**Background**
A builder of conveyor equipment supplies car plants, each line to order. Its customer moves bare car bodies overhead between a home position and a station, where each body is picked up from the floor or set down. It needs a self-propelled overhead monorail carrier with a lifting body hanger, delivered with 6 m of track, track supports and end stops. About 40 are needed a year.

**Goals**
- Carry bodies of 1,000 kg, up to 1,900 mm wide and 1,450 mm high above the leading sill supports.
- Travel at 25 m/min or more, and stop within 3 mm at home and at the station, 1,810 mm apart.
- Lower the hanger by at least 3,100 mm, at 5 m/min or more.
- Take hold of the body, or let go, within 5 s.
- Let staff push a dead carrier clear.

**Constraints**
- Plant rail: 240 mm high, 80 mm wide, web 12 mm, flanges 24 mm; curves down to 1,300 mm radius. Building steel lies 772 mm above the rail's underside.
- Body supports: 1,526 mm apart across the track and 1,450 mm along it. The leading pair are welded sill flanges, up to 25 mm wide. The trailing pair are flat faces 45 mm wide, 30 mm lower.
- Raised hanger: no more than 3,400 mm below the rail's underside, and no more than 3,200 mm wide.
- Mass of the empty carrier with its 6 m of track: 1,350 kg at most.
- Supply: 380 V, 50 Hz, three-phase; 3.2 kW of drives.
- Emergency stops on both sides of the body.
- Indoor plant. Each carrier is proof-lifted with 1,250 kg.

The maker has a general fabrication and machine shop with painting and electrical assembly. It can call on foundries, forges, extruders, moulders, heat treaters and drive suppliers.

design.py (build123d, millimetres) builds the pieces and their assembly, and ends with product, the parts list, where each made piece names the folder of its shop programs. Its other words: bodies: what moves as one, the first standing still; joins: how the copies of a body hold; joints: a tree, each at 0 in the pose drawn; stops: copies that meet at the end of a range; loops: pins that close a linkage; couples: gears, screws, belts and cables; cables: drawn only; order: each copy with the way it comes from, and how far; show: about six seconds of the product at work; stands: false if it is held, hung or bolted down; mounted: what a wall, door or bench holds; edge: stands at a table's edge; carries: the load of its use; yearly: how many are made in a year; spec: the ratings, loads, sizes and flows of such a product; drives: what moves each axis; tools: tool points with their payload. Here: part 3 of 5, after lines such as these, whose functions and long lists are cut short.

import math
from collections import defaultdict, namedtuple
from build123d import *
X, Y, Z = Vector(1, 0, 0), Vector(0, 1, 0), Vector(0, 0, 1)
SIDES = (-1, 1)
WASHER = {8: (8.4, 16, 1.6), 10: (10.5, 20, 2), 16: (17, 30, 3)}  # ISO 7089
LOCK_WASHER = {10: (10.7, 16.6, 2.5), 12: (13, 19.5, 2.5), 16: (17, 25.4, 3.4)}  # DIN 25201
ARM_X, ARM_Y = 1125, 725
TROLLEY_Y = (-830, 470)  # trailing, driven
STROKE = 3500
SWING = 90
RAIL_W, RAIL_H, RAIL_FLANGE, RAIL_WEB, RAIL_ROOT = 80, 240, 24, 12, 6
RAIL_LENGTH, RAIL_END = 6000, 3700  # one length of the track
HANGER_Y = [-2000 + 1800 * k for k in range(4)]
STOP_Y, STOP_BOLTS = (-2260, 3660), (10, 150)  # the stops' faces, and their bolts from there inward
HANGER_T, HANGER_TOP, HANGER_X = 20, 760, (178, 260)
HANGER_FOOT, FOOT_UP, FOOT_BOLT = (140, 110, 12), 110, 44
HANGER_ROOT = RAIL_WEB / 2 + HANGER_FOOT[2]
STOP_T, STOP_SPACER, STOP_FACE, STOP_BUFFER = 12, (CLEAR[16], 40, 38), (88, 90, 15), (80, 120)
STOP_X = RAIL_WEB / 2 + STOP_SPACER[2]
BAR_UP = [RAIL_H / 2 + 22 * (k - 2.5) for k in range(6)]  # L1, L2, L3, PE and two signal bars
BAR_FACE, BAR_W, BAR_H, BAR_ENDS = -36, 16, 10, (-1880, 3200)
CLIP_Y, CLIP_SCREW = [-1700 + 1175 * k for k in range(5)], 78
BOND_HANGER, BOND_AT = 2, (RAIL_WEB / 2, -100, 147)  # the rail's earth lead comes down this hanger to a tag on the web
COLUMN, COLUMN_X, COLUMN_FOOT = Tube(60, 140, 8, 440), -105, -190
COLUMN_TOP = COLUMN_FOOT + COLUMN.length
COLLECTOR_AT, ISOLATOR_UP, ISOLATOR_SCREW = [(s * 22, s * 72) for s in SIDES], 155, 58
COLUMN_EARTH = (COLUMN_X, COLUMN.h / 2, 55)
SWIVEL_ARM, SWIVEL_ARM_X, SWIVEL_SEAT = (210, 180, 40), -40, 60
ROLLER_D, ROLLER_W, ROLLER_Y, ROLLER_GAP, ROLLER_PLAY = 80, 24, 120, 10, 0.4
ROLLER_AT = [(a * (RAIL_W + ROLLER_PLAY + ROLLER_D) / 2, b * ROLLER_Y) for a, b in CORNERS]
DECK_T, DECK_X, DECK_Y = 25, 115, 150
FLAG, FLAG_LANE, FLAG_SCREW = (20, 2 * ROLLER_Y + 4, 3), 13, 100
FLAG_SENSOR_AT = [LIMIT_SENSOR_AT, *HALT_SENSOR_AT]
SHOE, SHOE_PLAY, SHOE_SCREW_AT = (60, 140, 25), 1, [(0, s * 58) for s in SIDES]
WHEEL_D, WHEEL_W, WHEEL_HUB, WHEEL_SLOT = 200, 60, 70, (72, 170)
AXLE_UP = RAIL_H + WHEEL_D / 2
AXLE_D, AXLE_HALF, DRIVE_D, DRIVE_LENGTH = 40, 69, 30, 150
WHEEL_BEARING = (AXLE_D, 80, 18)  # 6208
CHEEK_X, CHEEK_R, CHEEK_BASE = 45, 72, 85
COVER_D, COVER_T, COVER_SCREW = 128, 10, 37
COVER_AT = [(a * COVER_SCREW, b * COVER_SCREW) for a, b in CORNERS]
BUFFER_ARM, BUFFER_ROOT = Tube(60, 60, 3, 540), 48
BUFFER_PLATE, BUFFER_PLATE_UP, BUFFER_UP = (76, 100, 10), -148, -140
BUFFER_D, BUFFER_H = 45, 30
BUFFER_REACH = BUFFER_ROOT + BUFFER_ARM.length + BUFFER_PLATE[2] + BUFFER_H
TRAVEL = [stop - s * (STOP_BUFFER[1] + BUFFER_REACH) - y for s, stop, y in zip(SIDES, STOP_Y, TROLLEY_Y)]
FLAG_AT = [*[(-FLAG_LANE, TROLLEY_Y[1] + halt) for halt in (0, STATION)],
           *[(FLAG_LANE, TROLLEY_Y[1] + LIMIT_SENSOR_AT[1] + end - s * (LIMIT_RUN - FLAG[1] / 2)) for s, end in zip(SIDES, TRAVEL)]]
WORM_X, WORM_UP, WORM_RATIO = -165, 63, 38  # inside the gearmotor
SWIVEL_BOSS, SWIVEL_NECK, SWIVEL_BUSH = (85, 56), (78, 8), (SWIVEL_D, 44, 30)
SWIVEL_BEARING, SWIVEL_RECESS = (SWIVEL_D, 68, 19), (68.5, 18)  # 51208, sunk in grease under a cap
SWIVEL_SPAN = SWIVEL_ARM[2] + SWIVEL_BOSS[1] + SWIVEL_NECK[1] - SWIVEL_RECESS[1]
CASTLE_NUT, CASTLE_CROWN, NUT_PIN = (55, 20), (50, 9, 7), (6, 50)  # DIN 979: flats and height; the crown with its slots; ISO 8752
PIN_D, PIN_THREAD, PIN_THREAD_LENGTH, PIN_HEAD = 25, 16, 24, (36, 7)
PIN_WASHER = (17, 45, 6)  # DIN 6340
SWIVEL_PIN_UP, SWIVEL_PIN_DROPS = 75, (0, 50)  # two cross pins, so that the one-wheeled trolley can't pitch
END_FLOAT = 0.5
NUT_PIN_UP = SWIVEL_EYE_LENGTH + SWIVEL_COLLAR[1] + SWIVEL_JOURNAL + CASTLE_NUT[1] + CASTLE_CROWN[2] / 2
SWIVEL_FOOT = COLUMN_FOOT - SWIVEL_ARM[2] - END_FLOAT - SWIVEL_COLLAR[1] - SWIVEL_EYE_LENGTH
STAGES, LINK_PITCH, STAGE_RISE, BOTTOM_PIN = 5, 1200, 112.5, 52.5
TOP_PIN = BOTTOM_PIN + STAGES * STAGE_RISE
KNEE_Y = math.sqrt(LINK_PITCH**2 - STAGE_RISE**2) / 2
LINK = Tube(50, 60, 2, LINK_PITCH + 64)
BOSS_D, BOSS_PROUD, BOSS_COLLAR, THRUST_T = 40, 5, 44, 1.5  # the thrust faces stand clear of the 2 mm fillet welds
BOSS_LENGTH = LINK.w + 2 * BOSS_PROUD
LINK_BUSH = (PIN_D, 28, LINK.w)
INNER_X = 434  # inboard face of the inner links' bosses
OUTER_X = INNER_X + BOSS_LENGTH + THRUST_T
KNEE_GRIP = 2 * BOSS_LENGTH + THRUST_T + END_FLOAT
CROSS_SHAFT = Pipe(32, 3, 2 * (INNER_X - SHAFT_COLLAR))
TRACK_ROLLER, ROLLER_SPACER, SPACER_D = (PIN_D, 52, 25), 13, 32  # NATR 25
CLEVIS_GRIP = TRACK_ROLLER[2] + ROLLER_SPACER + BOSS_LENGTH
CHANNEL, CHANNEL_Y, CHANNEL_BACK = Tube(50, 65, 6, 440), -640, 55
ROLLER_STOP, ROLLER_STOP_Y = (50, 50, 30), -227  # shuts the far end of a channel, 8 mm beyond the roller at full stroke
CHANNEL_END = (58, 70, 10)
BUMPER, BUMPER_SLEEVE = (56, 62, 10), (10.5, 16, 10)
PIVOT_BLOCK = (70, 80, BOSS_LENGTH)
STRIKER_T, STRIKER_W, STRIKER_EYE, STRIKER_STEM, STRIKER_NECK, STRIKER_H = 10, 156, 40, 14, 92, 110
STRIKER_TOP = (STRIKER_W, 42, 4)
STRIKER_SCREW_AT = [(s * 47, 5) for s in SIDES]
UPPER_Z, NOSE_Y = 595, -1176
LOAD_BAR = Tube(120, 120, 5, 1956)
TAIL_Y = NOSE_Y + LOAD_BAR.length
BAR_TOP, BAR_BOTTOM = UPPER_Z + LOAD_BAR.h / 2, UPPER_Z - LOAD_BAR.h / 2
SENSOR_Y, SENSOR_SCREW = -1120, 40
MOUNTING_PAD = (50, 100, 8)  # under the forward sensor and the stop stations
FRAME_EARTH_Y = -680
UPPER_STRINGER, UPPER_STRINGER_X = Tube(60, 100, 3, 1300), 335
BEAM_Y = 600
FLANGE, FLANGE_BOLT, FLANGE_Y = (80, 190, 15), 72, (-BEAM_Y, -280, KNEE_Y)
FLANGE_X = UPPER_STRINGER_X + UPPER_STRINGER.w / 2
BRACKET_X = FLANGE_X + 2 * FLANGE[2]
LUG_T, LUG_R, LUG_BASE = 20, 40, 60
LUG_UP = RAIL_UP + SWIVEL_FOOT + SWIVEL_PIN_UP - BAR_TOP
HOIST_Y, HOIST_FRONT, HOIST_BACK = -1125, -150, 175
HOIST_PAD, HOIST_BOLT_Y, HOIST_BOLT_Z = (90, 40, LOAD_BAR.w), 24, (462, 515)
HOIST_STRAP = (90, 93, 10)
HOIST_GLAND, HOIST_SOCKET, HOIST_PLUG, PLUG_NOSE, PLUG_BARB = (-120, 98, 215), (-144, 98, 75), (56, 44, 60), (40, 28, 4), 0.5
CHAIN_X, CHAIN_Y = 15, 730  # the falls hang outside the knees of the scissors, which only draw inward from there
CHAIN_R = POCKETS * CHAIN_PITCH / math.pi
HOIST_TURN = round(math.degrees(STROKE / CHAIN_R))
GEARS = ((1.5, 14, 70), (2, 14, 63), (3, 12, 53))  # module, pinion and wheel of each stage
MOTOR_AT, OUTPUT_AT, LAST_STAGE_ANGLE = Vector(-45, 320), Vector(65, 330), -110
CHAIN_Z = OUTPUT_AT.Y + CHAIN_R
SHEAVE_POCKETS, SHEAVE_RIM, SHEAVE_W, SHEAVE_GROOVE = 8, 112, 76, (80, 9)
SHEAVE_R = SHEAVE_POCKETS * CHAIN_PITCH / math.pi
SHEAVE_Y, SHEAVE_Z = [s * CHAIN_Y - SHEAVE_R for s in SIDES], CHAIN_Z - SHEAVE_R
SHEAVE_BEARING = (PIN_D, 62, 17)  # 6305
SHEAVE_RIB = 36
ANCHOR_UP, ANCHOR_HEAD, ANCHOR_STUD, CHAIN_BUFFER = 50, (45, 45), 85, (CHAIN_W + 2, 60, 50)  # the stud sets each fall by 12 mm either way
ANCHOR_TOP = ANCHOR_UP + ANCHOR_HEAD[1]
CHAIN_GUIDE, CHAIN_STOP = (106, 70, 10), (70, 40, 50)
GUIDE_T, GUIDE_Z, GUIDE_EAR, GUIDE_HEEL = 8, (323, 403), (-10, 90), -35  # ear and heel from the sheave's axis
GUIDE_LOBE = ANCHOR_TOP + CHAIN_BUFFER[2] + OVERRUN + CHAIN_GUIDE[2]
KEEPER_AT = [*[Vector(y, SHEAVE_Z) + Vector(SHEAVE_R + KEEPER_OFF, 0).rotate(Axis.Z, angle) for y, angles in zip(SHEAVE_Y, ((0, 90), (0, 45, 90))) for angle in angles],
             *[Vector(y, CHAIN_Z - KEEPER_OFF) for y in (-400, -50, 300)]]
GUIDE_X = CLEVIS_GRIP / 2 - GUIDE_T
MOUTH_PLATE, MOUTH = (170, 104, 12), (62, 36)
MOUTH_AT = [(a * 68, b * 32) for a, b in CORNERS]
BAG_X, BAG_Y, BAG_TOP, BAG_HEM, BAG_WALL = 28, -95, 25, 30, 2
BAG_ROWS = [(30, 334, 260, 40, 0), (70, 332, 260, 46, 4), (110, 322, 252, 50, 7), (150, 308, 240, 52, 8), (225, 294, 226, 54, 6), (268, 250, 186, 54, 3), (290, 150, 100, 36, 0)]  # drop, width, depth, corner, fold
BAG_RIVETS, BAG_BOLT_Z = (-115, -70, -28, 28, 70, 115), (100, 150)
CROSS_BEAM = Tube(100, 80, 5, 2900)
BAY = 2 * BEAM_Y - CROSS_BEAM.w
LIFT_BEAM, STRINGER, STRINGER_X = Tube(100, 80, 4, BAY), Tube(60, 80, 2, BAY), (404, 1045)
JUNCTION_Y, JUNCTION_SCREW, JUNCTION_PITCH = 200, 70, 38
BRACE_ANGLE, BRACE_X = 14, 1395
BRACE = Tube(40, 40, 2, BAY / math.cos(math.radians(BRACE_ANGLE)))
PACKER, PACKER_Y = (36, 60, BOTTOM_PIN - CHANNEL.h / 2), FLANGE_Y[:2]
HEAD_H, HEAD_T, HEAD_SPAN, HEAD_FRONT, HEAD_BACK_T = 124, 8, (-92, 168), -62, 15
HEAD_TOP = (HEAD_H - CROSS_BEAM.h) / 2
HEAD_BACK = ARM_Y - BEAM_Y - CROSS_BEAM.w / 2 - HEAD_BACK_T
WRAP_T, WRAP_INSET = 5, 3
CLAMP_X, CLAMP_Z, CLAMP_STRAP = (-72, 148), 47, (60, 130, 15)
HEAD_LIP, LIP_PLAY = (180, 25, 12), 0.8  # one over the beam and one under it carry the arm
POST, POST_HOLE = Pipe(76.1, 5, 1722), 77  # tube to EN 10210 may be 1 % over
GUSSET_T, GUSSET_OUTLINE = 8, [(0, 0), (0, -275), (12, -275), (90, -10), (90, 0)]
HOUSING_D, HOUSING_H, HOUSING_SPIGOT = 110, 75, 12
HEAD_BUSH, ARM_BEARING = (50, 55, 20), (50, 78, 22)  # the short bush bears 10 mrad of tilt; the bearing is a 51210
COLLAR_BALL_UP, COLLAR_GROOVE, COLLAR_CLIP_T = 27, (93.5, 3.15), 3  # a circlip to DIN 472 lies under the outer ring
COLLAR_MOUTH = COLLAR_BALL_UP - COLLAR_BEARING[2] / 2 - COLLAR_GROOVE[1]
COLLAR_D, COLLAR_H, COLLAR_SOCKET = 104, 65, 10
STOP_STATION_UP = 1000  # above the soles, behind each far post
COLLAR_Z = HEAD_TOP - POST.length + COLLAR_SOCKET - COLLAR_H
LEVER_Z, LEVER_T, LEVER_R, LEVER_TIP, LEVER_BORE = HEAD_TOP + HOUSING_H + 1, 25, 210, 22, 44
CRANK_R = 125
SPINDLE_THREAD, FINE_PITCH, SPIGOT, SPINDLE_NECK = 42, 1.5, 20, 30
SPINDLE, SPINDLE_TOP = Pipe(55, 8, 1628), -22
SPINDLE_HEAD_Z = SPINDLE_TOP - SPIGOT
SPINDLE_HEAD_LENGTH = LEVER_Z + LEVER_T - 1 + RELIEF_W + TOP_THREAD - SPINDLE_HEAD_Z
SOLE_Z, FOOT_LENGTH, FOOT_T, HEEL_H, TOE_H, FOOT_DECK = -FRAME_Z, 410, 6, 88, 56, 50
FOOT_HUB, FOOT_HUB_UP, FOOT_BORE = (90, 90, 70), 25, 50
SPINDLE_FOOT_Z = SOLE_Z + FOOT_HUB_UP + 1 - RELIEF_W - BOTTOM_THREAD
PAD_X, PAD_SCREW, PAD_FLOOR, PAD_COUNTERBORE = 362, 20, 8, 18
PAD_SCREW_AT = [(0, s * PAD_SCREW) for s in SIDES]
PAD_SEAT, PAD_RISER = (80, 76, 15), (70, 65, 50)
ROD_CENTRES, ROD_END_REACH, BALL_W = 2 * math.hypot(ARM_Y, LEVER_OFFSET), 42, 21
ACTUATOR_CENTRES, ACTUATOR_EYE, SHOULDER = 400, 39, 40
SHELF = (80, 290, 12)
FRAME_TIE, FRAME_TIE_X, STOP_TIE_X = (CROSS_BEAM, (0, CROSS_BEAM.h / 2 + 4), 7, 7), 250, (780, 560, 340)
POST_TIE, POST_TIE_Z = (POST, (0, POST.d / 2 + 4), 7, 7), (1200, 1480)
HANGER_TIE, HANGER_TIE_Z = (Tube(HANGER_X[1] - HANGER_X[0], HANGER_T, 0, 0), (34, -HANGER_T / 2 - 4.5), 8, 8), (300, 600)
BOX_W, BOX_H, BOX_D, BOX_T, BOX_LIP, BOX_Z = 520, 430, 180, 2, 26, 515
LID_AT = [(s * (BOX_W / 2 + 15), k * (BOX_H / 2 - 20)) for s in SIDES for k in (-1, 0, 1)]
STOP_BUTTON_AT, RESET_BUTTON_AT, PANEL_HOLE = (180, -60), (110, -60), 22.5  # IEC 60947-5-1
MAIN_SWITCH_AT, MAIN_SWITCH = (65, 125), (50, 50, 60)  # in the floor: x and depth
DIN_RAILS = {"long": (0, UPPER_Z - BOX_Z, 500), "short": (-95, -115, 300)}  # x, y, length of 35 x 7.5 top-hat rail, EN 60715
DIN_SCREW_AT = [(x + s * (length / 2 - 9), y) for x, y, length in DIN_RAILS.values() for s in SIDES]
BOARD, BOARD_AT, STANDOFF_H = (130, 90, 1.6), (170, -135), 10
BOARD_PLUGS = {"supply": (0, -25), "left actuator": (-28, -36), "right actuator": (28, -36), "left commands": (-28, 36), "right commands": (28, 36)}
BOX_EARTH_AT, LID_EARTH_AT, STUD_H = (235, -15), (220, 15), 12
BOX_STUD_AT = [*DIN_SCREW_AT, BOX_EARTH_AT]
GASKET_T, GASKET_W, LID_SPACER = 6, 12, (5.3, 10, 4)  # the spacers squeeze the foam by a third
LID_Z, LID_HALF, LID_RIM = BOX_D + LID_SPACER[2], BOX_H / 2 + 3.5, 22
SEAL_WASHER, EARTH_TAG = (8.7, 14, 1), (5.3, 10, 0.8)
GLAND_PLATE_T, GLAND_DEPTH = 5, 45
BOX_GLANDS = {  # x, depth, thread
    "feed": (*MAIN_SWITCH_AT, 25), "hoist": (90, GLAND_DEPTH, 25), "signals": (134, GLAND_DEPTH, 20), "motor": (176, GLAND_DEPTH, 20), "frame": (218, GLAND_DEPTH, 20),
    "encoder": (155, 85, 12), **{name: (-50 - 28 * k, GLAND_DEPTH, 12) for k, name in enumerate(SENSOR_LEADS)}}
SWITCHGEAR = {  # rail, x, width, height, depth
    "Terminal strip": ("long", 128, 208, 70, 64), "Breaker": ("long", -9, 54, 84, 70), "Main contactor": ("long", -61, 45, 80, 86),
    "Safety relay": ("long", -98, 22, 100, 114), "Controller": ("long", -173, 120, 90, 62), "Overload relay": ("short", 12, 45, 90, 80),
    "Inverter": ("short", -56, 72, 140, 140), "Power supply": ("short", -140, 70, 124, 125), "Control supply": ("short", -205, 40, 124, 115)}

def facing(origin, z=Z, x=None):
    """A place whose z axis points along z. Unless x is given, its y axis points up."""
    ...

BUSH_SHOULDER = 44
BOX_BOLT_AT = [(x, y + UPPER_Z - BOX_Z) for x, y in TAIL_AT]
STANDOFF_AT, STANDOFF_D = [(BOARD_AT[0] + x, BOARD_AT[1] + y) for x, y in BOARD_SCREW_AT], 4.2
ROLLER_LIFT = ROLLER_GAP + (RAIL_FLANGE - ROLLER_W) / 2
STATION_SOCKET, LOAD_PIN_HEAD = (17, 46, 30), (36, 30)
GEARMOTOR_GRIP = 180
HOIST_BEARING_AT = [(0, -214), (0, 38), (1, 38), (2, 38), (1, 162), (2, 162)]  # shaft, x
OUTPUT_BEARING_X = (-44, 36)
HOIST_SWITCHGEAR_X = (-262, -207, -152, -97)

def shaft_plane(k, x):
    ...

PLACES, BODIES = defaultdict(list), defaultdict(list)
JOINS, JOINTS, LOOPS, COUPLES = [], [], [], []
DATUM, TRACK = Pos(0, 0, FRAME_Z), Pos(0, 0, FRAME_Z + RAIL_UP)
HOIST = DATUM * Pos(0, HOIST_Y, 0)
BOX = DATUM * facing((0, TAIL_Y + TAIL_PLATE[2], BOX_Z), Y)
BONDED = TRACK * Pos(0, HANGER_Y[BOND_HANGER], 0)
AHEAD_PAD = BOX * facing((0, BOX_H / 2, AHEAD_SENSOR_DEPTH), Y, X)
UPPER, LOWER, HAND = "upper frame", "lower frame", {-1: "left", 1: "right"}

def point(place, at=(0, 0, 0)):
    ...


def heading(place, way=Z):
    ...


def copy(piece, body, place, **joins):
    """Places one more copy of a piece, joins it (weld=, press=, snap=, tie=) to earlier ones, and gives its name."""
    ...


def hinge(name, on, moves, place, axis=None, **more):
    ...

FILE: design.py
class Bench:
    """One sub-assembly, step by step."""

    def __init__(self, name, body):
        self.name, self.body, self.steps = name, body, []

    def put(self, copies, way, travel=150):
        first = not any("put" in step for step in self.steps)
        self.steps.append({"put": copies} if first else {"put": copies, "from": list(way), "travel": travel})

    def fit(self, piece, place, way=None, travel=150, body=None, **joins):
        """A piece comes in from its own +z unless way says otherwise."""
        name = copy(piece, body or self.body, place, **joins)
        self.put([name], heading(place) if way is None else way, travel)
        return name

    def fit_all(self, piece, places, travel=60, body=None, **joins):
        self.put([copy(piece, body or self.body, place, **joins) for place in places], heading(places[0]), travel)

    def take(self, other, way, travel=150):
        self.steps.append({"group": other.name, "steps": other.steps})
        self.put(["@" + other.name], way, travel)

    def nut(self, place, body=None):
        """The washer and lock nut on the end of a pin."""
        self.fit("Pin washer", place, travel=35, body=body)
        self.fit("Lock nut M16", place * Pos(0, 0, PIN_WASHER[2]), travel=32, body=body)

    def screws(self, screw, washer, size, places, travel=60, body=None):
        """Screws, each with a washer of that size under its head."""
        self.fit_all(washer, places, travel, body)
        self.fit_all(screw, [place * Pos(0, 0, size[2]) for place in places], travel, body)

    def locked(self, screw, d, places, travel=60, body=None):
        self.screws(screw, f"Lock washer M{d}", LOCK_WASHER[d], places, travel, body)

    def pad_screws(self, screw, place, screws, seat_z):
        self.screws(screw, "Washer M8", WASHER[8], [place * Pos(x, y, seat_z) for x, y in screws], 50)

    def footed(self, piece, place, screw):
        """A bought case, and the two screws through its foot."""
        self.fit(piece, place)
        self.fit_all("Screw M6x12", [place * Pos(0, s * screw, 6) for s in SIDES])

    def by_path(self, *moves):
        """What was put last comes in by these moves, given from its place outward."""
        self.steps[-1] = {"put": self.steps[-1]["put"], "path": [list(move) for move in moves]}

    def tie(self, piece, places, around):
        self.steps.append({"put": [copy(piece, self.body, place, tie=around) for place in places], "in_place": "tied"})


def bolt_to_web(line, bolt, ys, x):
    heads = [TRACK * facing((-RAIL_WEB / 2, y, FOOT_UP), -X) for y in ys]
    line.screws(bolt, "Washer M16", WASHER[16], heads, 100)
    line.fit_all("Lock nut M16", [TRACK * facing((x, y, FOOT_UP), X) for y in ys])


def lay_hanger(line, y):
    bench = Bench(f"track hanger {HANGER_Y.index(y) + 1}", "track")
    foot = bench.fit("Hanger foot", TRACK * facing((RAIL_WEB / 2, y, FOOT_UP), X))
    arm = bench.fit("Track hanger", TRACK * facing((0, y + HANGER_T / 2, 0), -Y), Y, weld=foot)
    bench.fit("Ceiling plate", TRACK * Pos(0, y, HANGER_TOP), weld=arm)
    line.take(bench, X, 200)
    bolt_to_web(line, "Bolt M16x50", [y + s * FOOT_BOLT for s in SIDES], HANGER_ROOT)


def lay_end_stop(line, end, y):
    """Its cellular buffer takes the loaded carrier's 210 J at about 6 kN."""
    bench, bolts = Bench(f"end stop {STOP_Y.index(y) + 1}", "track"), [y - end * bolt for bolt in STOP_BOLTS]
    side = bench.fit("End stop", TRACK * facing((STOP_X + STOP_T * (end > 0), y, 0), X * -end))
    bench.fit_all("Stop spacer", [TRACK * facing((STOP_X, bolt, FOOT_UP), -X) for bolt in bolts], weld=side)
    face = TRACK * facing((0, y, BUFFER_UP), Y * end)
    bench.fit("Stop face", face, -X, weld=side)
    bench.fit("Stop buffer", face * facing((0, 0, 0), -Z))
    bench.fit("Lock nut M12", face * Pos(0, 0, STOP_FACE[2]))
    line.take(bench, X, 200)
    bolt_to_web(line, "Bolt M16x90", bolts, STOP_X + STOP_T)


def lay_track(line):
    line.fit("Rail", TRACK * facing((0, RAIL_END, 0), -Y))
    for y in HANGER_Y:
        lay_hanger(line, y)
    places = [TRACK * facing((-RAIL_WEB / 2, y, RAIL_H / 2), -X) for y in CLIP_Y]
    clips = [line.fit("Bar clip", place) for place in places]
    line.fit_all("Screw M5x12", [place * Pos(0, s * CLIP_SCREW, 3) for place in places for s in SIDES])
    for up in BAR_UP:
        line.fit("Conductor bar", TRACK * facing((BAR_FACE + BAR_W / 2, BAR_ENDS[1], up), -Y), -X, snap=clips)
    flags = [TRACK * facing((x, y, 0), -Z) for x, y in FLAG_AT]
    line.fit_all("Station flag", flags)
    line.fit_all("Screw M5x12", [flag * Pos(0, s * FLAG_SCREW, FLAG[2]) for flag in flags for s in SIDES])
    line.screws("Screw M5x8", "Earth tag", EARTH_TAG, [BONDED * facing(BOND_AT, X)])
    line.tie("Hanger tie", [BONDED * Pos(sum(HANGER_X) / 2, 0, z) for z in HANGER_TIE_Z], f"Track hanger-{BOND_HANGER + 1}")


def lay_bar_ends(line):
    for piece, end, y in zip(("End cap", "End feed"), SIDES, BAR_ENDS):
        hood = TRACK * facing((-RAIL_WEB / 2, y, RAIL_H / 2), -X, Y * end)
        line.steps.append({"put": [copy(piece, "track", hood)], "path": [list(Y * end * 35), list(X * -100)]})
        line.fit_all("Screw M5x12", [hood * Pos(0, s * CLIP_SCREW, 3) for s in SIDES])


def lay_gearmotor(bench, hub, wheel):
    parts = [copy(piece, bench.body, hub) for piece in ("Travel gear case", "Travel motor case", "Travel brake", "Travel encoder")]
    parts += [copy("Travel stator", bench.body, hub, press=parts[1]), rotor := copy("Travel rotor", "travel rotor", hub)]
    parts += [copy("Travel output bearing", bench.body, hub * facing((x, 0, 0), -X)) for x in (-112, -202)]
    parts += [copy("Travel motor bearing", bench.body, hub * facing((WORM_X, y, WORM_UP), Y)) for y in (-249, -66, 48)]
    parts += [copy("Travel worm wheel", wheel, hub), copy("Travel worm", "travel rotor", hub, press=rotor)]
    bench.put(parts, -X, 200)
    seats = [hub * facing((-CHEEK_X - DECK_T - GEARMOTOR_GRIP, y, z), -X) for y, z in COVER_AT]
    bench.locked("Screw M10x200", 10, seats, 250)
    hinge("travel rotor", bench.body, "travel rotor", hub * facing((WORM_X, -155, WORM_UP), Y))
    COUPLES.append({"follows": "travel rotor", "drive": wheel, "ratio": WORM_RATIO, "between": parts[:-3:-1], "unit": True})


def lay_trolley(name, y, end):
    """end: -1 for the trailing trolley with the collector, 1 for the driven one."""
    at, bench, wheel = TRACK * Pos(0, y, 0), Bench(f"{name} trolley", f"{name} trolley"), f"{name} wheel"
    hub, sole = at * Pos(0, 0, AXLE_UP), at * Pos(0, 0, COLUMN_FOOT - SWIVEL_ARM[2])
    column = bench.fit("Trolley column", at * Pos(COLUMN_X, 0, COLUMN_FOOT))
    bench.fit("Lower roller plate", at * Pos(0, 0, -ROLLER_GAP - DECK_T), X, weld=column)
    arm = bench.fit("Swivel arm", sole, -Z, weld=column)
    boss = bench.fit("Swivel boss", sole, travel=50, weld=arm)
    deck = bench.fit("Upper roller plate", at * Pos(0, 0, COLUMN_TOP), weld=column)
    cheeks = {s: bench.fit("Bearing cheek", hub * facing((s * CHEEK_X, 0, 0), X * s), Z, weld=deck) for s in SIDES}
    tube = bench.fit("Buffer arm", at * facing((0, end * BUFFER_ROOT, COLUMN_FOOT + BUFFER_ARM.h / 2), Y * end), weld=arm)
    bench.fit("Buffer plate", at * facing((0, end * (BUFFER_ROOT + BUFFER_ARM.length), BUFFER_PLATE_UP), Y * end), weld=tube)
    bench.fit("Buffer", at * facing((0, end * (BUFFER_REACH - BUFFER_H), BUFFER_UP), Y * end))

    thrust = sole * Pos(0, 0, SWIVEL_SPAN)
    bench.fit("Swivel bush", sole, -Z, 60, press=boss)
    bench.fit("Swivel bush", thrust * Pos(0, 0, -SWIVEL_BUSH[2] - 1), travel=60, press=boss)
    bench.put([copy("Swivel thrust race", bench.body, thrust), copy("Swivel thrust washer", UPPER, thrust * Pos(0, 0, 0.7 * SWIVEL_BEARING[2]))], Z, 70)
    pin = bench.fit("Swivel pin", at * Pos(0, 0, SWIVEL_FOOT), -Z, body=UPPER)
    bench.fit("Swivel nut", thrust * Pos(0, 0, SWIVEL_BEARING[2]), travel=40, body=UPPER)
    bench.fit("Spring pin", at * facing((-NUT_PIN[1] / 2, 0, SWIVEL_FOOT + NUT_PIN_UP), X), travel=80, body=UPPER, press=pin)
    bench.fit("Dust cap", sole * Pos(0, 0, SWIVEL_ARM[2] + SWIVEL_BOSS[1]), press=boss)
    bench.by_path(Z * 45, X * 170)

    shaft, axle_at = Bench(f"{name} axle", wheel), hub * facing((AXLE_HALF, 0, 0), -X, Z)
    axle = shaft.fit("Drive axle" if end > 0 else "Idle axle", axle_at)

    def bearing(on, s):
        place = hub * facing((s * CHEEK_X, 0, 0), X * s)
        on.put([copy("Wheel bearing outer", bench.body, place), copy("Wheel bearing inner", wheel, place, press=axle)], X * s, 220)
        on.fit("Circlip", place * Pos(0, 0, WHEEL_BEARING[2]), travel=220, body=wheel, snap=axle)

    bearing(shaft, 1)
    for key in ("Wheel key", "Drive key")[:1 + (end > 0)]:
        shaft.fit(key, axle_at, Z)
    tyre = bench.fit("Running wheel", hub * facing((WHEEL_HUB / 2, 0, 0), -X, Z), Z, 250, wheel)
    bench.take(shaft, X, 320)
    bench.fit("Wheel spacer", hub * facing((-WHEEL_HUB / 2, 0, 0), -X), travel=220, body=wheel)
    bearing(bench, -1)
    for s in SIDES[end > 0:]:
        face = s * (CHEEK_X + DECK_T + COVER_T)
        bench.fit("Bearing cover", hub * facing((face, 0, 0), X * -s), X * s)
        bench.fit_all("Bolt M10x25", [hub * facing((face, a, b), X * s) for a, b in COVER_AT])
    hinge(wheel, bench.body, wheel, hub, X)
    COUPLES.append({"follows": wheel, "drive": "travel", "between": [tyre, "Rail-1"], "friction": True})

    for z, way in ((-ROLLER_GAP, Z), (COLUMN_TOP, -Z)):
        studs = [at * facing((a, b, z), way) for a, b in ROLLER_AT]
        for place in studs:
            roller = f"guide roller {len(PLACES['Guide roller']) + 1}"
            bench.put([copy("Guide stud", bench.body, place), copy("Guide roller", roller, place * Pos(0, 0, ROLLER_LIFT + 0.05))], way, 60)
            hinge(roller, bench.body, roller, place * Pos(0, 0, ROLLER_LIFT + ROLLER_W / 2))
        bench.fit_all("Lock nut M16", [place * facing((0, 0, -DECK_T), -Z) for place in studs], 30)
    shoe = at * facing((0, 0, -ROLLER_GAP), Z, Y)
    bench.fit("Safety shoe", shoe, X)
    bench.pad_screws("Screw M8x40", shoe, SHOE_SCREW_AT, SHOE[2])
    bench.screws("Screw M5x8", "Earth tag", EARTH_TAG, [at * facing(COLUMN_EARTH, Y)])
    if end > 0:
        lay_gearmotor(bench, hub, wheel)
        for a, b in FLAG_SENSOR_AT:
            bench.fit("Flag sensor", at * Pos(a, b, -ROLLER_GAP - DECK_T))
            bench.by_path(Z * -55, X * 150)
        bench.footed("Isolator", at * facing((COLUMN_X - COLUMN.w / 2, 0, ISOLATOR_UP), -X), ISOLATOR_SCREW)
    else:
        bench.fit("Gland M25", sole * facing((COLUMN_X, 0, 0), -Z))
        place = at * facing((COLUMN_X + COLUMN.w / 2, 0, RAIL_H / 2), X)
        bench.fit("Collector", place, -Y, 250)
        bench.fit_all("Screw M6x16", [place * facing((x, y, -COLUMN.wall), -Z) for x, y in COLLECTOR_AT], 80)
    return bench


def lay_upper_frame():
    bench, level = Bench(UPPER, UPPER), DATUM * Pos(0, 0, UPPER_Z)
    bar = bench.fit("Load bar", level * facing((0, NOSE_Y, 0), Y))
    bench.fit("Nose cap", level * facing((0, NOSE_Y, 0), -Y), weld=bar)
    bench.fit("Tail plate", level * facing((0, TAIL_Y, 0), Y), weld=bar)
    bench.fit("Hoist pad", DATUM * facing((-LOAD_BAR.w / 2, HOIST_Y, HOIST_BOLT_Z[1]), X), -Z, weld=bar)
    for y in TROLLEY_Y:
        for s in SIDES:
            bench.fit("Swivel lug", DATUM * facing((s * (CLEVIS_GRIP / 2 - LUG_T), y, BAR_TOP + LUG_UP), X * s), Z, weld=bar)
    beam = Bench("chain beam", UPPER)
    guides = [beam.fit("Chain beam", DATUM * facing((-GUIDE_X - GUIDE_T, 0, 0), X))]
    keepers = [beam.fit("Chain keeper", DATUM * facing((-GUIDE_X, at.X, at.Y), X), weld=guides[0]) for at in KEEPER_AT]
    guides.append(beam.fit("Chain beam", DATUM * facing((GUIDE_X, 0, 0), X), weld=keepers))
    for s in SIDES:
        beam.fit("Chain guide", DATUM * facing((0, s * CHAIN_Y, GUIDE_LOBE), -Z, X * s), weld=guides)
    bench.take(beam, -Z)
    JOINS.extend([guide, bar, "weld"] for guide in guides)
    bench.fit("Mouth plate", DATUM * facing((0, HOIST_Y + HOIST_BACK, CHAIN_Z), Y), -Y, weld=guides)
    for s in SIDES:
        beams = [bench.fit("Upper beam", level * facing((s * LOAD_BAR.w / 2, e * BEAM_Y, 0), X * s), weld=bar) for e in SIDES]
        stringer = bench.fit("Upper stringer", level * facing((s * UPPER_STRINGER_X, -UPPER_STRINGER.length / 2, 0), Y), X * s, weld=beams)
        for e in SIDES:
            bench.fit("Stringer cap", level * facing((s * UPPER_STRINGER_X, e * UPPER_STRINGER.length / 2, 0), Y * e), weld=stringer)
        bench.fit_all("Frame flange", [level * facing((s * FLANGE_X, y, 0), X * s) for y in FLANGE_Y], weld=stringer)
    for name, y in zip(("near sheave", "far sheave"), SHEAVE_Y):
        wheel, axis = Bench(name, name), DATUM * facing((0, y, SHEAVE_Z), X)
        sheave = wheel.fit("Chain sheave", axis * Pos(0, 0, -SHEAVE_W / 2))
        wheel.fit("Sheave sleeve", axis * Pos(0, 0, -SHEAVE_RIB / 2), body=UPPER)
        for s in SIDES:
            place = axis * facing((0, 0, s * SHEAVE_RIB / 2), Z * s)
            wheel.put([copy("Sheave bearing outer", name, place, press=sheave), copy("Sheave bearing inner", UPPER, place)], X * s)
            wheel.fit("Sheave spacer", place * Pos(0, 0, SHEAVE_BEARING[2]), body=UPPER)
        bench.take(wheel, -Z)
        bench.by_path(Y * -45, Z * -250)
        bench.fit("Load pin", axis * facing((0, 0, CLEVIS_GRIP / 2 + LOAD_PIN_HEAD[1]), -Z), X)
        bench.nut(axis * facing((0, 0, -CLEVIS_GRIP / 2), -Z))
        hinge(name, UPPER, name, axis)
    bench.tie("Bar tie", [level * facing((0, y, 0), -Y) for y in (-380, -60, 260)], bar)
    bench.tie("Beam tie", [DATUM * facing((-GUIDE_X - GUIDE_T / 2, y, sum(GUIDE_Z) / 2), -Y) for y in (-600, -230, 140, 500)], guides[0])
    return bench


def lay_clevis_pin(bench, axis):
    bench.fit("Clevis pin", axis * Pos(0, 0, -CLEVIS_GRIP / 2 - PIN_HEAD[1]), -heading(axis), body=UPPER)
    bench.nut(axis * Pos(0, 0, CLEVIS_GRIP / 2), UPPER)

def lay_hoist(bench):
    fixed = ("Hoist body", "Hoist gear cover", "Hoist motor case", "Hoist fan cover", "Hoist switch box", "Hoist brake", "Hoist limit switch", "Hoist encoder")
    parts = [copy(piece, UPPER, HOIST) for piece in fixed]
    parts += [copy("Hoist bearing", UPPER, HOIST * shaft_plane(k, x).location) for k, x in HOIST_BEARING_AT]
    parts += [copy("Hoist output bearing", UPPER, HOIST * shaft_plane(3, x).location) for x in OUTPUT_BEARING_X]
    parts += [copy("Hoist contactor", UPPER, HOIST * Pos(x, -75, 79)) for x in HOIST_SWITCHGEAR_X]  # main, up, down, fast
    parts.append(copy("Hoist terminals", UPPER, HOIST * Pos(-174, HOIST_GLAND[1], 79)))
    parts.append(copy("Slip clutch", "first layshaft", HOIST))
    parts += [copy("Hoist stator", UPPER, HOIST, press="Hoist motor case-1"), copy("Hoist rotor", "hoist pinion", HOIST, press="Hoist pinion-1")]
    train = ("Hoist pinion", "First layshaft", "Second layshaft", "Chain wheel")
    joints = ("hoist rotor", "first layshaft", "second layshaft", "hoist")
    for k, piece in enumerate(train):
        parts.append(copy(piece, piece.lower(), HOIST))
        hinge(joints[k], UPPER, piece.lower(), HOIST * shaft_plane(k, 44).location, -X)
    JOINTS[-1]["range"] = [0, HOIST_TURN]
    for k, (_, pinion, wheel) in list(enumerate(GEARS))[::-1]:
        COUPLES.append({"follows": joints[k], "drive": joints[k + 1], "ratio": -wheel / pinion, "between": [train[k] + "-1", train[k + 1] + "-1"], "unit": True})
    bench.put(parts, -Y, 400)
    bench.fit_all("Bolt M10x25", [HOIST * facing((x, HOIST_BACK + MOUTH_PLATE[2], CHAIN_Z + z), Y) for x, z in MOUTH_AT])
    for s in SIDES:
        bench.fit("Hoist strap", HOIST * facing((s * LOAD_BAR.w / 2, 0, sum(HOIST_BOLT_Z) / 2), X * s))
        bench.locked("Hoist bolt", 12, [HOIST * facing((s * (LOAD_BAR.w / 2 + HOIST_STRAP[2]), e * HOIST_BOLT_Y, z), X * s) for e in SIDES for z in HOIST_BOLT_Z])
    bench.fit("Gland M25", HOIST * Pos(HOIST_GLAND))


CHAIN_END = Vector(0, BAG_Y, BAG_TOP - BAG_ROWS[-1][0] + BAG_WALL)


def lay_chains(line):
    """With the lower frame in its place: the anchors, the hoist's plug and the bag."""
    for s in SIDES:
        lug, stud = DATUM * Pos(s * CHAIN_X, s * CHAIN_Y), Bench(f"{HAND[s]} chain anchor", LOWER)
        anchor = stud.fit("Chain anchor", lug * Pos(0, 0, ANCHOR_UP))
        stud.fit("Thin nut M16", lug * Pos(0, 0, LUG_T), -Z)
        line.take(stud, Z)
        line.by_path(Z * (ANCHOR_STUD - ANCHOR_UP + LUG_T + 2), X * 150)
        line.fit("Lock nut M16", lug * facing((0, 0, 0), -Z), body=LOWER)
        line.fit("Chain buffer", lug * Pos(0, 0, ANCHOR_TOP), X, body=LOWER, rests=anchor)
    line.fit("Hoist plug", HOIST * facing(HOIST_SOCKET, -Z), body=UPPER, snap="Hoist switch box-1")
    bench = Bench("chain bag", UPPER)
    bench.put([bag := copy("Chain bag", UPPER, HOIST), copy("Bag frame", UPPER, HOIST)], -Y)
    bench.fit("Chain stop", HOIST * Pos(CHAIN_END), travel=600, rests=bag)
    line.take(bench, -Y)
    line.fit_all("Bolt M8x16", [HOIST * facing((BAG_X, HOIST_FRONT - 4, z), -Y) for z in BAG_BOLT_Z], body=UPPER)


def lay_controls(frame):
    bench = Bench("control box", UPPER)
    box = bench.fit("Control box", BOX)
    roof = bench.fit("Gland plate", BOX * facing((0, BOX_H / 2, 0), -Y), Z, weld=box)
    bench.fit("Mounting pad", AHEAD_PAD, weld=roof)
    bench.fit("Box floor", BOX * facing((0, BOX_T - BOX_H / 2, 0), -Y), -Z, weld=box)
    bench.put([copy("Standoff", UPPER, BOX * Pos(x, y), press=box) for x, y in STANDOFF_AT], -Y)
    bench.put([copy("Stud", UPPER, BOX * Pos(x, y), press=box) for x, y in BOX_STUD_AT], -Y)
    for x, depth, thread in BOX_GLANDS.values():
        bench.fit(f"Gland M{thread}", BOX * facing((x, BOX_H / 2, depth), Y))
    bench.fit("Main switch", BOX * facing((MAIN_SWITCH_AT[0], BOX_T - BOX_H / 2, MAIN_SWITCH_AT[1]), Y), travel=30)
    bench.fit("Switch handle", BOX * facing((MAIN_SWITCH_AT[0], -BOX_H / 2, MAIN_SWITCH_AT[1]), -Y))
    frame.take(bench, Y)
    frame.screws("Bolt M8x16", "Seal washer", SEAL_WASHER, [BOX * Pos(x, y, BOX_T) for x, y in BOX_BOLT_AT], 220)
    rails = {size: frame.fit(f"DIN rail {size}", BOX * Pos(x, y, BOX_T), travel=220) for size, (x, y, _) in DIN_RAILS.items()}
    frame.fit_all("Lock nut M5", [BOX * Pos(x, y, BOX_T + 1) for x, y in DIN_SCREW_AT], 220)
    frame.screws("Lock nut M5", "Earth tag", EARTH_TAG, [BOX * Pos(*BOX_EARTH_AT, BOX_T)], 220)
    for piece, (size, x, *_) in SWITCHGEAR.items():
        frame.fit(piece, BOX * Pos(x, DIN_RAILS[size][1], BOX_T + 7.5), travel=220, snap=rails[size])
    frame.fit("Relay board", BOX * Pos(*BOARD_AT, STANDOFF_H), travel=220)
    frame.fit_all("Screw M3x6", [BOX * Pos(x, y, STANDOFF_H + BOARD[2]) for x, y in STANDOFF_AT], 220)
    frame.fit("Lid gasket", BOX * Pos(0, 0, (BOX_D + LID_Z - GASKET_T) / 2))
    frame.fit_all("Lid spacer", [BOX * Pos(x, y, BOX_D) for x, y in LID_AT])
    lid, stud = Bench("lid", UPPER), BOX * facing((*LID_EARTH_AT, LID_Z + BOX_T), -Z)
    cover = lid.fit("Box lid", BOX * facing((0, 0, LID_Z + BOX_T), -Z, Y))
    lid.fit("Stud", stud, Y, press=cover)
    lid.screws("Lock nut M5", "Earth tag", EARTH_TAG, [stud * Pos(0, 0, BOX_T)])
    for piece, at in (("Stop button", STOP_BUTTON_AT), ("Reset button", RESET_BUTTON_AT)):
        lid.fit(piece, BOX * Pos(*at, LID_Z + BOX_T))
        lid.fit("Button nut", BOX * facing((*at, LID_Z), -Z))
    frame.take(lid, Y)
    frame.fit_all("Screw M5x16", [BOX * Pos(x, y, LID_Z + BOX_T) for x, y in LID_AT])
    frame.fit_all("Lock nut M5", [BOX * facing((x, y, BOX_D - BOX_T), -Z) for x, y in LID_AT], 20)
    frame.screws("Screw M5x8", "Earth tag", EARTH_TAG, [DATUM * Pos(0, FRAME_EARTH_Y, BAR_TOP)])
    for place in (DATUM * Pos(0, SENSOR_Y, BAR_TOP), AHEAD_PAD * Pos(0, 0, MOUNTING_PAD[2])):  # one looks each way along the track
        frame.footed("Range sensor", place, SENSOR_SCREW)


def link_body(side, inner, stage):
    return f"{HAND[side]} {'inner' if inner else 'outer'} link {stage}"


def link_place(side, inner, stage):
    """The middle of a link, with z along it toward the far end. Inner links rise that way, outer ones fall."""
    along = Vector(0, 2 * KNEE_Y, STAGE_RISE if inner else -STAGE_RISE).normalized()
    return DATUM * facing((side * ((INNER_X if inner else OUTER_X) + BOSS_LENGTH / 2), 0, BOTTOM_PIN + (stage - 0.5) * STAGE_RISE), along)


def pin_place(side, end, level, x=INNER_X):
    """A point on a scissor pin's axis, with z outward. end: -1 near, 0 middle, 1 far."""
    return DATUM * facing((side * x, end * KNEE_Y, BOTTOM_PIN + level * STAGE_RISE), X * side)


def lay_link(side, inner, stage):
    name, middle = link_body(side, inner, stage), link_place(side, inner, stage)
    bench = Bench(name, name)
    tube = bench.fit("Scissor link", middle * Pos(0, 0, -LINK.length / 2))
    eyes = [middle * facing((0, 0, k * LINK_PITCH / 2), X) for k in (-1, 0, 1)]
    bosses = [copy("Link boss", name, eye * Pos(0, 0, -BOSS_LENGTH / 2), weld=tube) for eye in eyes]
    bench.put(bosses, X, 60)
    for e in SIDES:
        bench.fit("Link cap", middle * facing((0, 0, e * LINK.length / 2), Z * e), travel=20, weld=tube)
    bench.put([copy("Link bush", name, eye * Pos(0, 0, -LINK_BUSH[2] / 2), press=boss) for eye, boss in zip(eyes, bosses)], -X, 60)
    if side < 0 and inner == (stage % 2 == 1):
        bench.tie("Link tie", [middle * Pos(0, 0, z) * Rot(0, 0, 180 * (stage == STAGES)) for z in (-450, -150, 150, 450)], tube)
    return bench


def lay_channel(bench, side, back, z, supports):
    """A roller channel, open outward, with its near end shut."""
    channel = bench.fit("Roller channel", DATUM * facing((side * back, CHANNEL_Y, z), Y, Z * side), X * side, weld=supports)
    mouth = DATUM * facing((side * (back + CHANNEL.w / 2), CHANNEL_Y, z), -Y)
    bench.fit("Channel end", mouth, weld=channel)
    return channel, mouth * Pos(0, 0, CHANNEL_END[2])


def lay_roller_stop(bench, side, back, z, body):
    place = DATUM * facing((side * back, ROLLER_STOP_Y, z), X * side)
    bench.fit("Roller stop", place * Pos(0, 0, CHANNEL.wall), Y, 60, body)
    bench.locked("Bolt M12x35", 12, [place * facing((0, 0, 0), -Z)], 40, body)


def lay_bumper(bench, place, bolt):
    bench.fit("Bumper", place)
    bench.fit("Bumper sleeve", place)
    bench.screws(bolt, "Washer M10", WASHER[10], [place * Pos(0, 0, BUMPER[2])])


def lay_top_brackets(side):
    flanges = [DATUM * facing((side * (FLANGE_X + FLANGE[2]), y, UPPER_Z), X * side) for y in FLANGE_Y]
    track, pivot = Bench(f"{HAND[side]} channel bracket", UPPER), Bench(f"{HAND[side]} pivot bracket", UPPER)
    channel, face = lay_channel(track, side, OUTER_X - CHANNEL_BACK, TOP_PIN, [])
    for y, flange in zip(FLANGE_Y[:2], flanges):
        stub = track.fit("Channel stub", DATUM * facing((side * BRACKET_X, y, TOP_PIN), X * side), X * -side, weld=channel)
        track.fit("Bracket flange", flange, X * -side, weld=stub)
    striker, top = Bench(f"{HAND[side]} striker", UPPER), face * facing((0, STRIKER_H, STRIKER_T - STRIKER_TOP[1] / 2), Y, X)
    stem = striker.fit("Striker", face)
    striker.fit("Striker top", top, weld=stem)
    striker.fit_all("Trip screw", [top * facing((x, y, 0), -Z) for x, y in STRIKER_SCREW_AT], 30)
    striker.fit_all("Trip nut", [top * Pos(x, y, STRIKER_TOP[2]) for x, y in STRIKER_SCREW_AT], 30)
    track.take(striker, -Y)
    lay_bumper(track, face * Pos(0, 0, STRIKER_T), "Bolt M10x35")
    lay_roller_stop(track, side, OUTER_X - CHANNEL_BACK, TOP_PIN, UPPER)
    flange = pivot.fit("Bracket flange", flanges[2])
    pivot.fit("Pivot stub", pin_place(side, 1, STAGES, BRACKET_X), weld=flange)
    pivot.fit("Thrust washer", pin_place(side, 1, STAGES, INNER_X - THRUST_T))
    return track, pivot


SHAFT_LEVELS = (1, 2)


def lay_scissors():
    bench = Bench("scissors", UPPER)
    pins = [(0, stage - 0.5, stage) for stage in range(1, STAGES + 1)]  # end, level, stage of the inner link
    pins += [(end, level, level + (end < 0)) for level in range(1, STAGES) for end in SIDES]
    for stage in range(1, STAGES + 1):
        bench.take(lay_link(-1, True, stage), Z)
    for end, level, stage in pins:
        if level in SHAFT_LEVELS:
            shaft = Bench(f"cross shaft {len(PLACES['Cross shaft']) + 1}", link_body(-1, True, stage))
            tube = shaft.fit("Cross shaft", pin_place(1, end, level, -CROSS_SHAFT.length / 2))
            for side in SIDES:
                shaft.fit("Shaft end", pin_place(side, end, level, CROSS_SHAFT.length / 2 - SPIGOT), weld=tube)
            bench.take(shaft, X, 170)
    for stage in range(1, STAGES + 1):
        bench.take(lay_link(1, True, stage), X, 170)
    for side in SIDES:
        out, inner, outer = X * side, lambda k: link_body(side, True, k), lambda k: link_body(side, False, k)
        bench.put([copy("Link pin", inner(k), pin_place(side, end, level, INNER_X - PIN_HEAD[1])) for end, level, k in pins if level not in SHAFT_LEVELS], -out, 170)
        bench.put([copy("Thrust washer", inner(k), pin_place(side, end, level, OUTER_X - THRUST_T)) for end, level, k in pins], out)
        for stage in range(1, STAGES + 1):
            bench.take(lay_link(side, False, stage), out)
        for piece, x in (("Pin washer", 0), ("Lock nut M16", PIN_WASHER[2])):
            bench.put([copy(piece, link_body(-1 if level in SHAFT_LEVELS else side, True, k), pin_place(side, end, level, INNER_X + KNEE_GRIP + x)) for end, level, k in pins], out)
        for level, link, x, frame in ((0, inner(1), INNER_X, LOWER), (STAGES, outer(STAGES), OUTER_X, UPPER)):
            name, axis = f"{HAND[side]} {frame.split()[0]} roller", pin_place(side, -1, level, x + BOSS_LENGTH - CLEVIS_GRIP)
            roller = Bench(name, link)
            roller.fit("Clevis pin", axis * Pos(0, 0, -PIN_HEAD[1]))
            roller.put([copy("Track roller inner", link, axis), copy("Track roller", name, axis)], out)
            roller.fit("Roller spacer", axis * Pos(0, 0, TRACK_ROLLER[2]))
            bench.take(roller, -out)
            bench.nut(axis * Pos(0, 0, CLEVIS_GRIP), link)
            hinge(name, link, name, axis * Pos(0, 0, TRACK_ROLLER[2] / 2))
            LOOPS.append({"type": "slot", "between": [frame, name], "at": point(axis, (0, 0, TRACK_ROLLER[2] / 2)), "axis": list(X), "along": list(Y)})
        for bracket in lay_top_brackets(side):
            bench.take(bracket, -out)
        bench.nut(pin_place(side, 1, STAGES, INNER_X + BOSS_LENGTH + END_FLOAT))

        between = OUTER_X - THRUST_T / 2
        hinge(inner(STAGES), UPPER, inner(STAGES), pin_place(side, 1, STAGES, INNER_X + BOSS_LENGTH / 2), X)
        hinge(outer(STAGES), inner(STAGES), outer(STAGES), pin_place(side, 0, STAGES - 0.5, between), X)
        for k in range(STAGES - 1, 0, -1):
            hinge(outer(k), inner(k + 1), outer(k), pin_place(side, -1, k, between), X)
            hinge(inner(k), outer(k + 1), inner(k), pin_place(side, 1, k, between), X)
            LOOPS.append({"between": [inner(k), outer(k)], "at": point(pin_place(side, 0, k - 0.5, between)), "axis": list(X)})
        LOOPS.append({"between": [LOWER, outer(1)], "at": point(pin_place(side, 1, 0, between)), "axis": list(X)})
    return bench


def actuator_eye(side):
    """Where the actuator's rod meets the bell crank, under the lever."""
    reach = CRANK_R * math.sin(math.radians(SWING / 2))
    return Vector(side * (ARM_X - reach), ARM_Y + reach, LEVER_Z - SHOULDER / 2)


def actuator_place(side):
    return DATUM * facing(actuator_eye(side) - X * side * ACTUATOR_CENTRES, Z * -side, X * side)


def lay_lower_frame():
    bench, level = Bench(LOWER, LOWER), DATUM * Pos(0, 0, -CROSS_BEAM.h / 2)
    spine = bench.fit("Lift beam", level * facing((0, -BAY / 2, 0), Y))
    beams = [bench.fit("Cross beam", level * facing((-CROSS_BEAM.length / 2, e * BEAM_Y, 0), X), Y * e, weld=spine) for e in SIDES]
    faces = []
    for s in SIDES:
        for e, beam in zip(SIDES, beams):
            bench.fit("Beam cap", level * facing((s * CROSS_BEAM.length / 2, e * BEAM_Y, 0), X * s), weld=beam)
        stringers = [bench.fit("Lower stringer", level * facing((s * x, -BAY / 2, 0), Y), Z, weld=beams) for x in STRINGER_X]
        slant = Y.rotate(Axis.Z, s * BRACE_ANGLE)
        bench.fit("Brace", DATUM * facing((s * BRACE_X, -BAY / 2, BRACE.h / 2 - CROSS_BEAM.h), slant, Z.cross(slant) * s), -Z, weld=beams)
        back = INNER_X - CHANNEL_BACK
        packers = [bench.fit("Channel packer", DATUM * Pos(s * (back + CHANNEL.w / 2), y), weld=under) for y, under in zip(PACKER_Y, (beams[0], stringers[0]))]
        faces.append(lay_channel(bench, s, back, BOTTOM_PIN, packers)[1])
        bench.fit("Pivot block", DATUM * facing((s * (INNER_X + BOSS_LENGTH), KNEE_Y, PIVOT_BLOCK[1] / 2), X * -s), Z, weld=beams[1])
        bench.fit("Anchor lug", DATUM * facing((s * CHAIN_X, s * CHAIN_Y, 0), Z, X * s), weld=[beams[s > 0], spine])
        x, y, _ = point(actuator_place(s))
        shelf = bench.fit("Actuator shelf", DATUM * Pos(x, y + SHELF[0] / 2 - SHELF[1] / 2), weld=beams[1])
        bench.fit("Actuator post", DATUM * Pos(x, y, SHELF[2]), weld=shelf)
    for s, face in zip(SIDES, faces):
        lay_bumper(bench, face, "Bolt M10x25")
        bench.tie("Frame tie", [level * facing((s * FRAME_TIE_X, BEAM_Y, 0), X)], beams[1])
        bench.tie("Frame tie", [level * facing((s * x, BEAM_Y, 0), X, -Y) for x in STOP_TIE_X], beams[1])
    bench.footed("Junction box", DATUM * Pos(0, JUNCTION_Y), JUNCTION_SCREW)
    bench.footed("Body sensor", DATUM * facing((0, 0, -LIFT_BEAM.h), -Z), SENSOR_SCREW)
    return bench


def arm_body(side, end):
    return f"{HAND[side]} {'near' if end < 0 else 'far'} arm"


def lever_place(side, end):
    """Open, the near lever points outboard and the far one inboard, both 45 degrees toward the hoist."""
    return DATUM * facing((side * ARM_X, end * ARM_Y, 0), Z, (-Y).rotate(Axis.Z, -side * end * SWING / 2))


def foot_place(side, end):
    return DATUM * facing((side * ARM_X, end * ARM_Y, SOLE_Z), Z, Y * -end)


def station_place(side):
    return facing((side * ARM_X, ARM_Y + POST.d / 2 + MOUNTING_PAD[2], STOP_STATION_UP), Y)


def lay_arm(frame, side, end):
    name, axis = arm_body(side, end), DATUM * Pos(side * ARM_X, end * ARM_Y)
    head = axis * facing((0, 0, -CROSS_BEAM.h / 2), Z * side * end, X * -side)  # the other hand is the same box turned over
    bench = Bench(name + " post", LOWER)
    post = bench.fit("Post", axis * Pos(0, 0, HEAD_TOP - POST.length))
    levels = sorted((-HEAD_H / 2, HEAD_H / 2 - HEAD_T), reverse=side * end < 0)
    plates = [bench.fit("Head plate", head * Pos(0, 0, z), Z, weld=post) for z in levels]
    back = bench.fit("Head back", head * facing((0, HEAD_BACK + HEAD_BACK_T, 0), -Y), Y * -end, weld=plates)
    for z in (0, -CROSS_BEAM.h - LIP_PLAY - HEAD_LIP[2]):
        bench.fit("Head lip", axis * Pos(-side * sum(CLAMP_X) / 2, -end * (HEAD_BACK + HEAD_BACK_T + HEAD_LIP[1] / 2), z), Y * -end, weld=back)
    bench.fit("Head wrap", head * facing((0, HEAD_FRONT + WRAP_INSET, 0), Y, X), Y * end, weld=plates)
    bench.fit("Gusset", axis * facing((-side * POST.d / 2, -side * GUSSET_T / 2, HEAD_TOP - HEAD_H), Y * side), X * -side, weld=[post, plates[0]])
    housing = bench.fit("Head housing", axis * Pos(0, 0, HEAD_TOP - HOUSING_SPIGOT), weld=plates[1])
    collar = bench.fit("Post collar", axis * Pos(0, 0, COLLAR_Z), -Z, weld=post)
    if end > 0:
        bench.fit("Mounting pad", station_place(side) * Pos(0, 0, -MOUNTING_PAD[2]), weld=post)
        bench.footed("Stop station", station_place(side), SENSOR_SCREW)
        bench.tie("Post tie", [axis * Pos(0, 0, SOLE_Z + z) for z in POST_TIE_Z], post)
    bush, ball = axis * Pos(0, 0, HEAD_TOP - HOUSING_SPIGOT + BUSH_SHOULDER), axis * Pos(0, 0, COLLAR_Z + COLLAR_BALL_UP)
    bench.fit("Head bush", bush, press=housing)
    bench.put([copy("Collar bearing outer", LOWER, ball, press=collar), copy("Collar bearing inner", name, ball)], -Z)
    bench.fit("Collar circlip", axis * Pos(0, 0, COLLAR_Z + COLLAR_MOUTH), -Z, snap=collar)
    bench.fit("Grease nipple", ball * facing((0, -COLLAR_D / 2, 0), -Y))
    frame.take(bench, Y * end)
    behind = HEAD_BACK + HEAD_BACK_T + CROSS_BEAM.w
    frame.fit_all("Clamp strap", [head * facing((x, behind, 0), Y) for x in CLAMP_X], 30)
    frame.locked("Bolt M12x130", 12, [head * facing((x, behind + CLAMP_STRAP[2], s * CLAMP_Z), Y) for x in CLAMP_X for s in SIDES], 135)

    lever, sole, spindle = lever_place(side, end), foot_place(side, end), Bench(name + " spindle", name)
    top, bottom = lever * Pos(0, 0, SPINDLE_HEAD_Z), sole * Pos(0, 0, SPINDLE_FOOT_Z - SOLE_Z)
    tube = spindle.fit("Spindle", axis * Pos(0, 0, SPINDLE_TOP - SPINDLE.length))
    spindle.fit("Spindle head", top, weld=tube)
    spindle.fit("Spindle foot", bottom, -Z, weld=tube)
    frame.take(spindle, -Z, 2000)
    thrust = axis * Pos(0, 0, LEVER_Z - ARM_BEARING[2])
    frame.put([copy("Arm thrust race", LOWER, thrust), copy("Arm thrust washer", name, thrust * Pos(0, 0, 0.7 * ARM_BEARING[2]))], Z)
    frame.fit("Lever key", top, heading(top, X), 60, name)
    over = facing((0, 0, LEVER_Z + LEVER_T), -Z) if side > 0 < end else Pos(0, 0, LEVER_Z)
    frame.fit("Bell crank" if end > 0 else "Lever", lever * over, Z, body=name)
    frame.fit("Spindle nut", axis * Pos(0, 0, LEVER_Z + LEVER_T), body=name)
    frame.fit("Grease nipple", top * Pos(0, 0, SPINDLE_HEAD_LENGTH), body=name)

    foot = Bench(name + " foot", name)
    hub = foot.fit("Foot hub", sole * Pos(0, 0, FOOT_HUB_UP))
    deck = foot.fit("Foot deck", sole * Pos((FOOT_LENGTH + FOOT_HUB[0] / 2) / 2, 0, FOOT_DECK - FOOT_T), weld=hub)
    riser, pad, high = ("Pad riser", "Saddle pad", PAD_RISER[2]) if end > 0 else ("Pad seat", "Flat pad", PAD_SEAT[2])
    foot.fit(riser, sole * Pos(PAD_X, 0, FOOT_DECK), weld=deck)
    sides = [foot.fit("Foot side", sole * facing((0, s * (FOOT_HUB[1] + FOOT_T) / 2 + FOOT_T / 2, 0), -Y), heading(sole, Y * s), weld=[hub, deck]) for s in SIDES]
    foot.fit("Toe plate", sole * facing((FOOT_LENGTH, 0, TOE_H / 2), X), weld=sides)
    across = sole * facing((PAD_X, 0, FOOT_DECK + high), Z, Y)
    foot.fit(pad, across)
    foot.pad_screws("Screw M8x20", across, PAD_SCREW_AT, PAD_FLOOR)
    frame.fit("Foot key", bottom, heading(bottom, X), 60, name)
    frame.take(foot, -Z)
    frame.fit("Foot nut", sole * facing((0, 0, FOOT_HUB_UP), -Z), body=name)
    if end > 0:
        hinge(f"{HAND[side]} feet", LOWER, name, bush * Pos(0, 0, HEAD_BUSH[2] / 2), Z * -side, range=[0, SWING])
    else:
        hinge(name, LOWER, name, bush * Pos(0, 0, HEAD_BUSH[2] / 2), Z * side)


def lay_linkage(frame, side):
    """The crossed rod turns a side's two feet opposite ways; the actuator pushes the far lever."""
    name = f"{HAND[side]} tie rod"
    eyes = {end: lever_place(side, end) * Pos(LEVER_R, 0, LEVER_Z + LEVER_T + 3 + BALL_W / 2) for end in SIDES}
    along = (eyes[1].position - eyes[-1].position).normalized()
    bench = Bench(name, name)
    bench.fit("Tie rod", facing(eyes[-1].position + along * ROD_END_REACH, along))
    for end, eye in eyes.items():
        head = Bench(f"{arm_body(side, end)} rod end", name)
        head.put([copy("Rod end", name, facing(eye.position, Z, along * -end)), copy("Rod end ball", arm_body(side, end), eye)], Z)
        head.fit("Thin nut M16", facing(eye.position - along * end * ROD_END_REACH, along * end), along * -end)
        bench.take(head, along * end)
        frame.fit("Washer M16", eye * Pos(0, 0, -BALL_W / 2 - 3), body=arm_body(side, end))
    frame.take(bench, Z)
    for end, eye in eyes.items():
        frame.locked("Rod bolt", 16, [eye * Pos(0, 0, BALL_W / 2)], body=arm_body(side, end))
    hinge(name, arm_body(side, 1), name, eyes[1])
    LOOPS.append({"between": [name, arm_body(side, -1)], "at": point(eyes[-1]), "axis": list(Z)})

    case, ram, rear = f"{HAND[side]} actuator", f"{HAND[side]} actuator rod", actuator_place(side)
    front = rear * Pos(ACTUATOR_CENTRES, 0, 0)
    frame.put([copy("Actuator case", case, rear), copy("Actuator rod", ram, front)], Y)
    frame.fit("Shoulder screw", facing(rear.position + Z * SHOULDER / 2))
    frame.fit("Shoulder screw", facing(front.position - Z * SHOULDER / 2, -Z), body=arm_body(side, 1))
    hinge(case, LOWER, case, rear)
    JOINTS.append({"name": ram, "type": "slide", "on": case, "moves": ram, "at": point(rear, (300, 0, 0)), "axis": list(X * side)})
    LOOPS.append({"between": [ram, arm_body(side, 1)], "at": point(front), "axis": list(Z)})


def lay_carrier():
    line = Bench("line", "track")
    lay_track(line)
    swivels = [TRACK * Pos(0, y, COLUMN_FOOT - SWIVEL_ARM[2] / 2) for y in TROLLEY_Y]
    JOINTS.append({"name": "travel", "type": "slide", "on": "track", "moves": "drive trolley", "at": point(TRACK, (0, TROLLEY_Y[1], RAIL_H / 2)), "axis": list(Y), "range": TRAVEL})
    # The swivels are free: the rail steers the trolleys, by up to 30 degrees on curves.
    hinge("drive swivel", "drive trolley", UPPER, swivels[1])
    hinge("trailing swivel", UPPER, "trailing trolley", swivels[0])
    for e in SIDES:
        LOOPS.append({"type": "slot", "between": ["track", "trailing trolley"], "at": point(TRACK, (0, TROLLEY_Y[0] + e * ROLLER_Y, RAIL_FLANGE / 2)), "axis": list(Z), "along": list(Y)})
    JOINTS.append({"name": "lift", "type": "cord", "on": UPPER, "moves": LOWER, "at": point(DATUM, (-CHAIN_X, -CHAIN_Y, SHEAVE_Z)), "axis": list(-Z), "range": [0, STROKE]})
    COUPLES.append({"follows": "lift", "drive": "hoist", "ratio": math.radians(CHAIN_R), "drum": "Chain wheel-1"})
    line.take(lay_trolley("drive", TROLLEY_Y[1], 1), -Y, 3500)
    line.take(lay_trolley("trailing", TROLLEY_Y[0], -1), -Y, 1800)
    lay_bar_ends(line)
    for end, y in zip(SIDES, STOP_Y):
        lay_end_stop(line, end, y)

    upper = lay_upper_frame()
    lay_hoist(upper)
    lay_controls(upper)
    line.take(upper, -Z, 300)
    for y in TROLLEY_Y:
        for drop in SWIVEL_PIN_DROPS:
            lay_clevis_pin(line, DATUM * facing((0, y, BAR_TOP + LUG_UP - drop), X))
    line.take(lay_scissors(), -Z, 700)
    for s in SIDES:
        line.locked("Bolt M12x35", 12, [DATUM * facing((s * FLANGE_X, y, UPPER_Z + e * FLANGE_BOLT), X * -s) for y in FLANGE_Y for e in SIDES], body=UPPER)

    lower = lay_lower_frame()
    for s in SIDES:
        for e in SIDES:
            lay_arm(lower, s, e)
        lay_linkage(lower, s)
    line.take(lower, -Y, CHANNEL.length - 10)  # the channels slide over the rollers
    for s in SIDES:
        line.fit("Thrust washer", pin_place(s, 1, 0, OUTER_X - THRUST_T), Y, 80, LOWER)
        line.steps.append({"put": [copy("Link pin", LOWER, pin_place(s, 1, 0, INNER_X - PIN_HEAD[1]))], "path": [list(X * -s * 160), list(Y * 700)]})
        line.nut(pin_place(s, 1, 0, INNER_X + KNEE_GRIP), LOWER)
        lay_roller_stop(line, s, INNER_X - CHANNEL_BACK, BOTTOM_PIN, LOWER)
    lay_chains(line)
    return line.steps


ORDER = lay_carrier()


# ---------------------------------------------------------------- chains and cables

def way(body, place, *stations):
    """Points of a cable on one body: (point, direction) pairs in the coordinates of place."""
    return [[body, point(place, at), list(heading(place, Vector(to).normalized()))] for at, to in stations]


def cable(d, *ways, finish="black rubber"):
    return {"d": d, "finish": finish, "through": [station for part in ways for station in part]}


def load_chain(side):
    x, y, drop = side * CHAIN_X, side * CHAIN_Y, OUTPUT_AT.X - CHAIN_R
    return cable(8, way(UPPER, HOIST, (CHAIN_END + Vector(x, 0, CHAIN_STOP[2] / 2), Z), ((x, -70, 20), Z), ((x, -52, 85), (0, 1, 1.8)), ((x, 20, 215), (0, 1, 1.8)), ((x, drop, 265), Z),
                        ((x, drop, OUTPUT_AT.Y), Z), ((x, OUTPUT_AT.X, CHAIN_Z), Y)),
                 way(UPPER, DATUM, ((x, y - SHEAVE_R, CHAIN_Z), Y), ((x, y, SHEAVE_Z), -Z)), finish="zinc steel")


def chain_fall(side):
    x, y = side * CHAIN_X, side * CHAIN_Y
    return cable(8, way(UPPER, DATUM, ((x, y, SHEAVE_Z), -Z)), way(LOWER, DATUM, ((x, y, ANCHOR_TOP - 12), -Z)), finish="zinc steel")


def terminal(name, side, x=0, z=30):
    """A terminal on the upper (1) or lower (-1) side of a module in the control box."""
    size, middle, _, high, _ = SWITCHGEAR[name]
    return (middle + x, DIN_RAILS[size][1] + side * high / 2, z), Y * side


def plug(name):
    return (BOARD_AT[0] + BOARD_PLUGS[name][0], BOARD_AT[1] + BOARD_PLUGS[name][1], STANDOFF_H + BOARD[2]), Z


def wire(start, end, *between, place=BOX, d=4, finish="blue plastic"):
    """A bundle of cores between two terminals, each given with the way that leads out of it."""
    return cable(d, way(UPPER, place, start, *between, (end[0], -end[1])), finish=finish)


def from_box(gland, module="Terminal strip"):
    """From the nearest upper terminal of a module out through a gland."""
    (x, depth, _), (_, middle, w, *_) = BOX_GLANDS[gland], SWITCHGEAR[module]
    start = terminal(module, 1, min(x - middle, w / 2 - 5), GLAND_DEPTH)
    return way(UPPER, BOX, start, ((x, BOX_H / 2 - 12, depth), Y), ((x, BOX_H / 2 + 30, depth), Y))
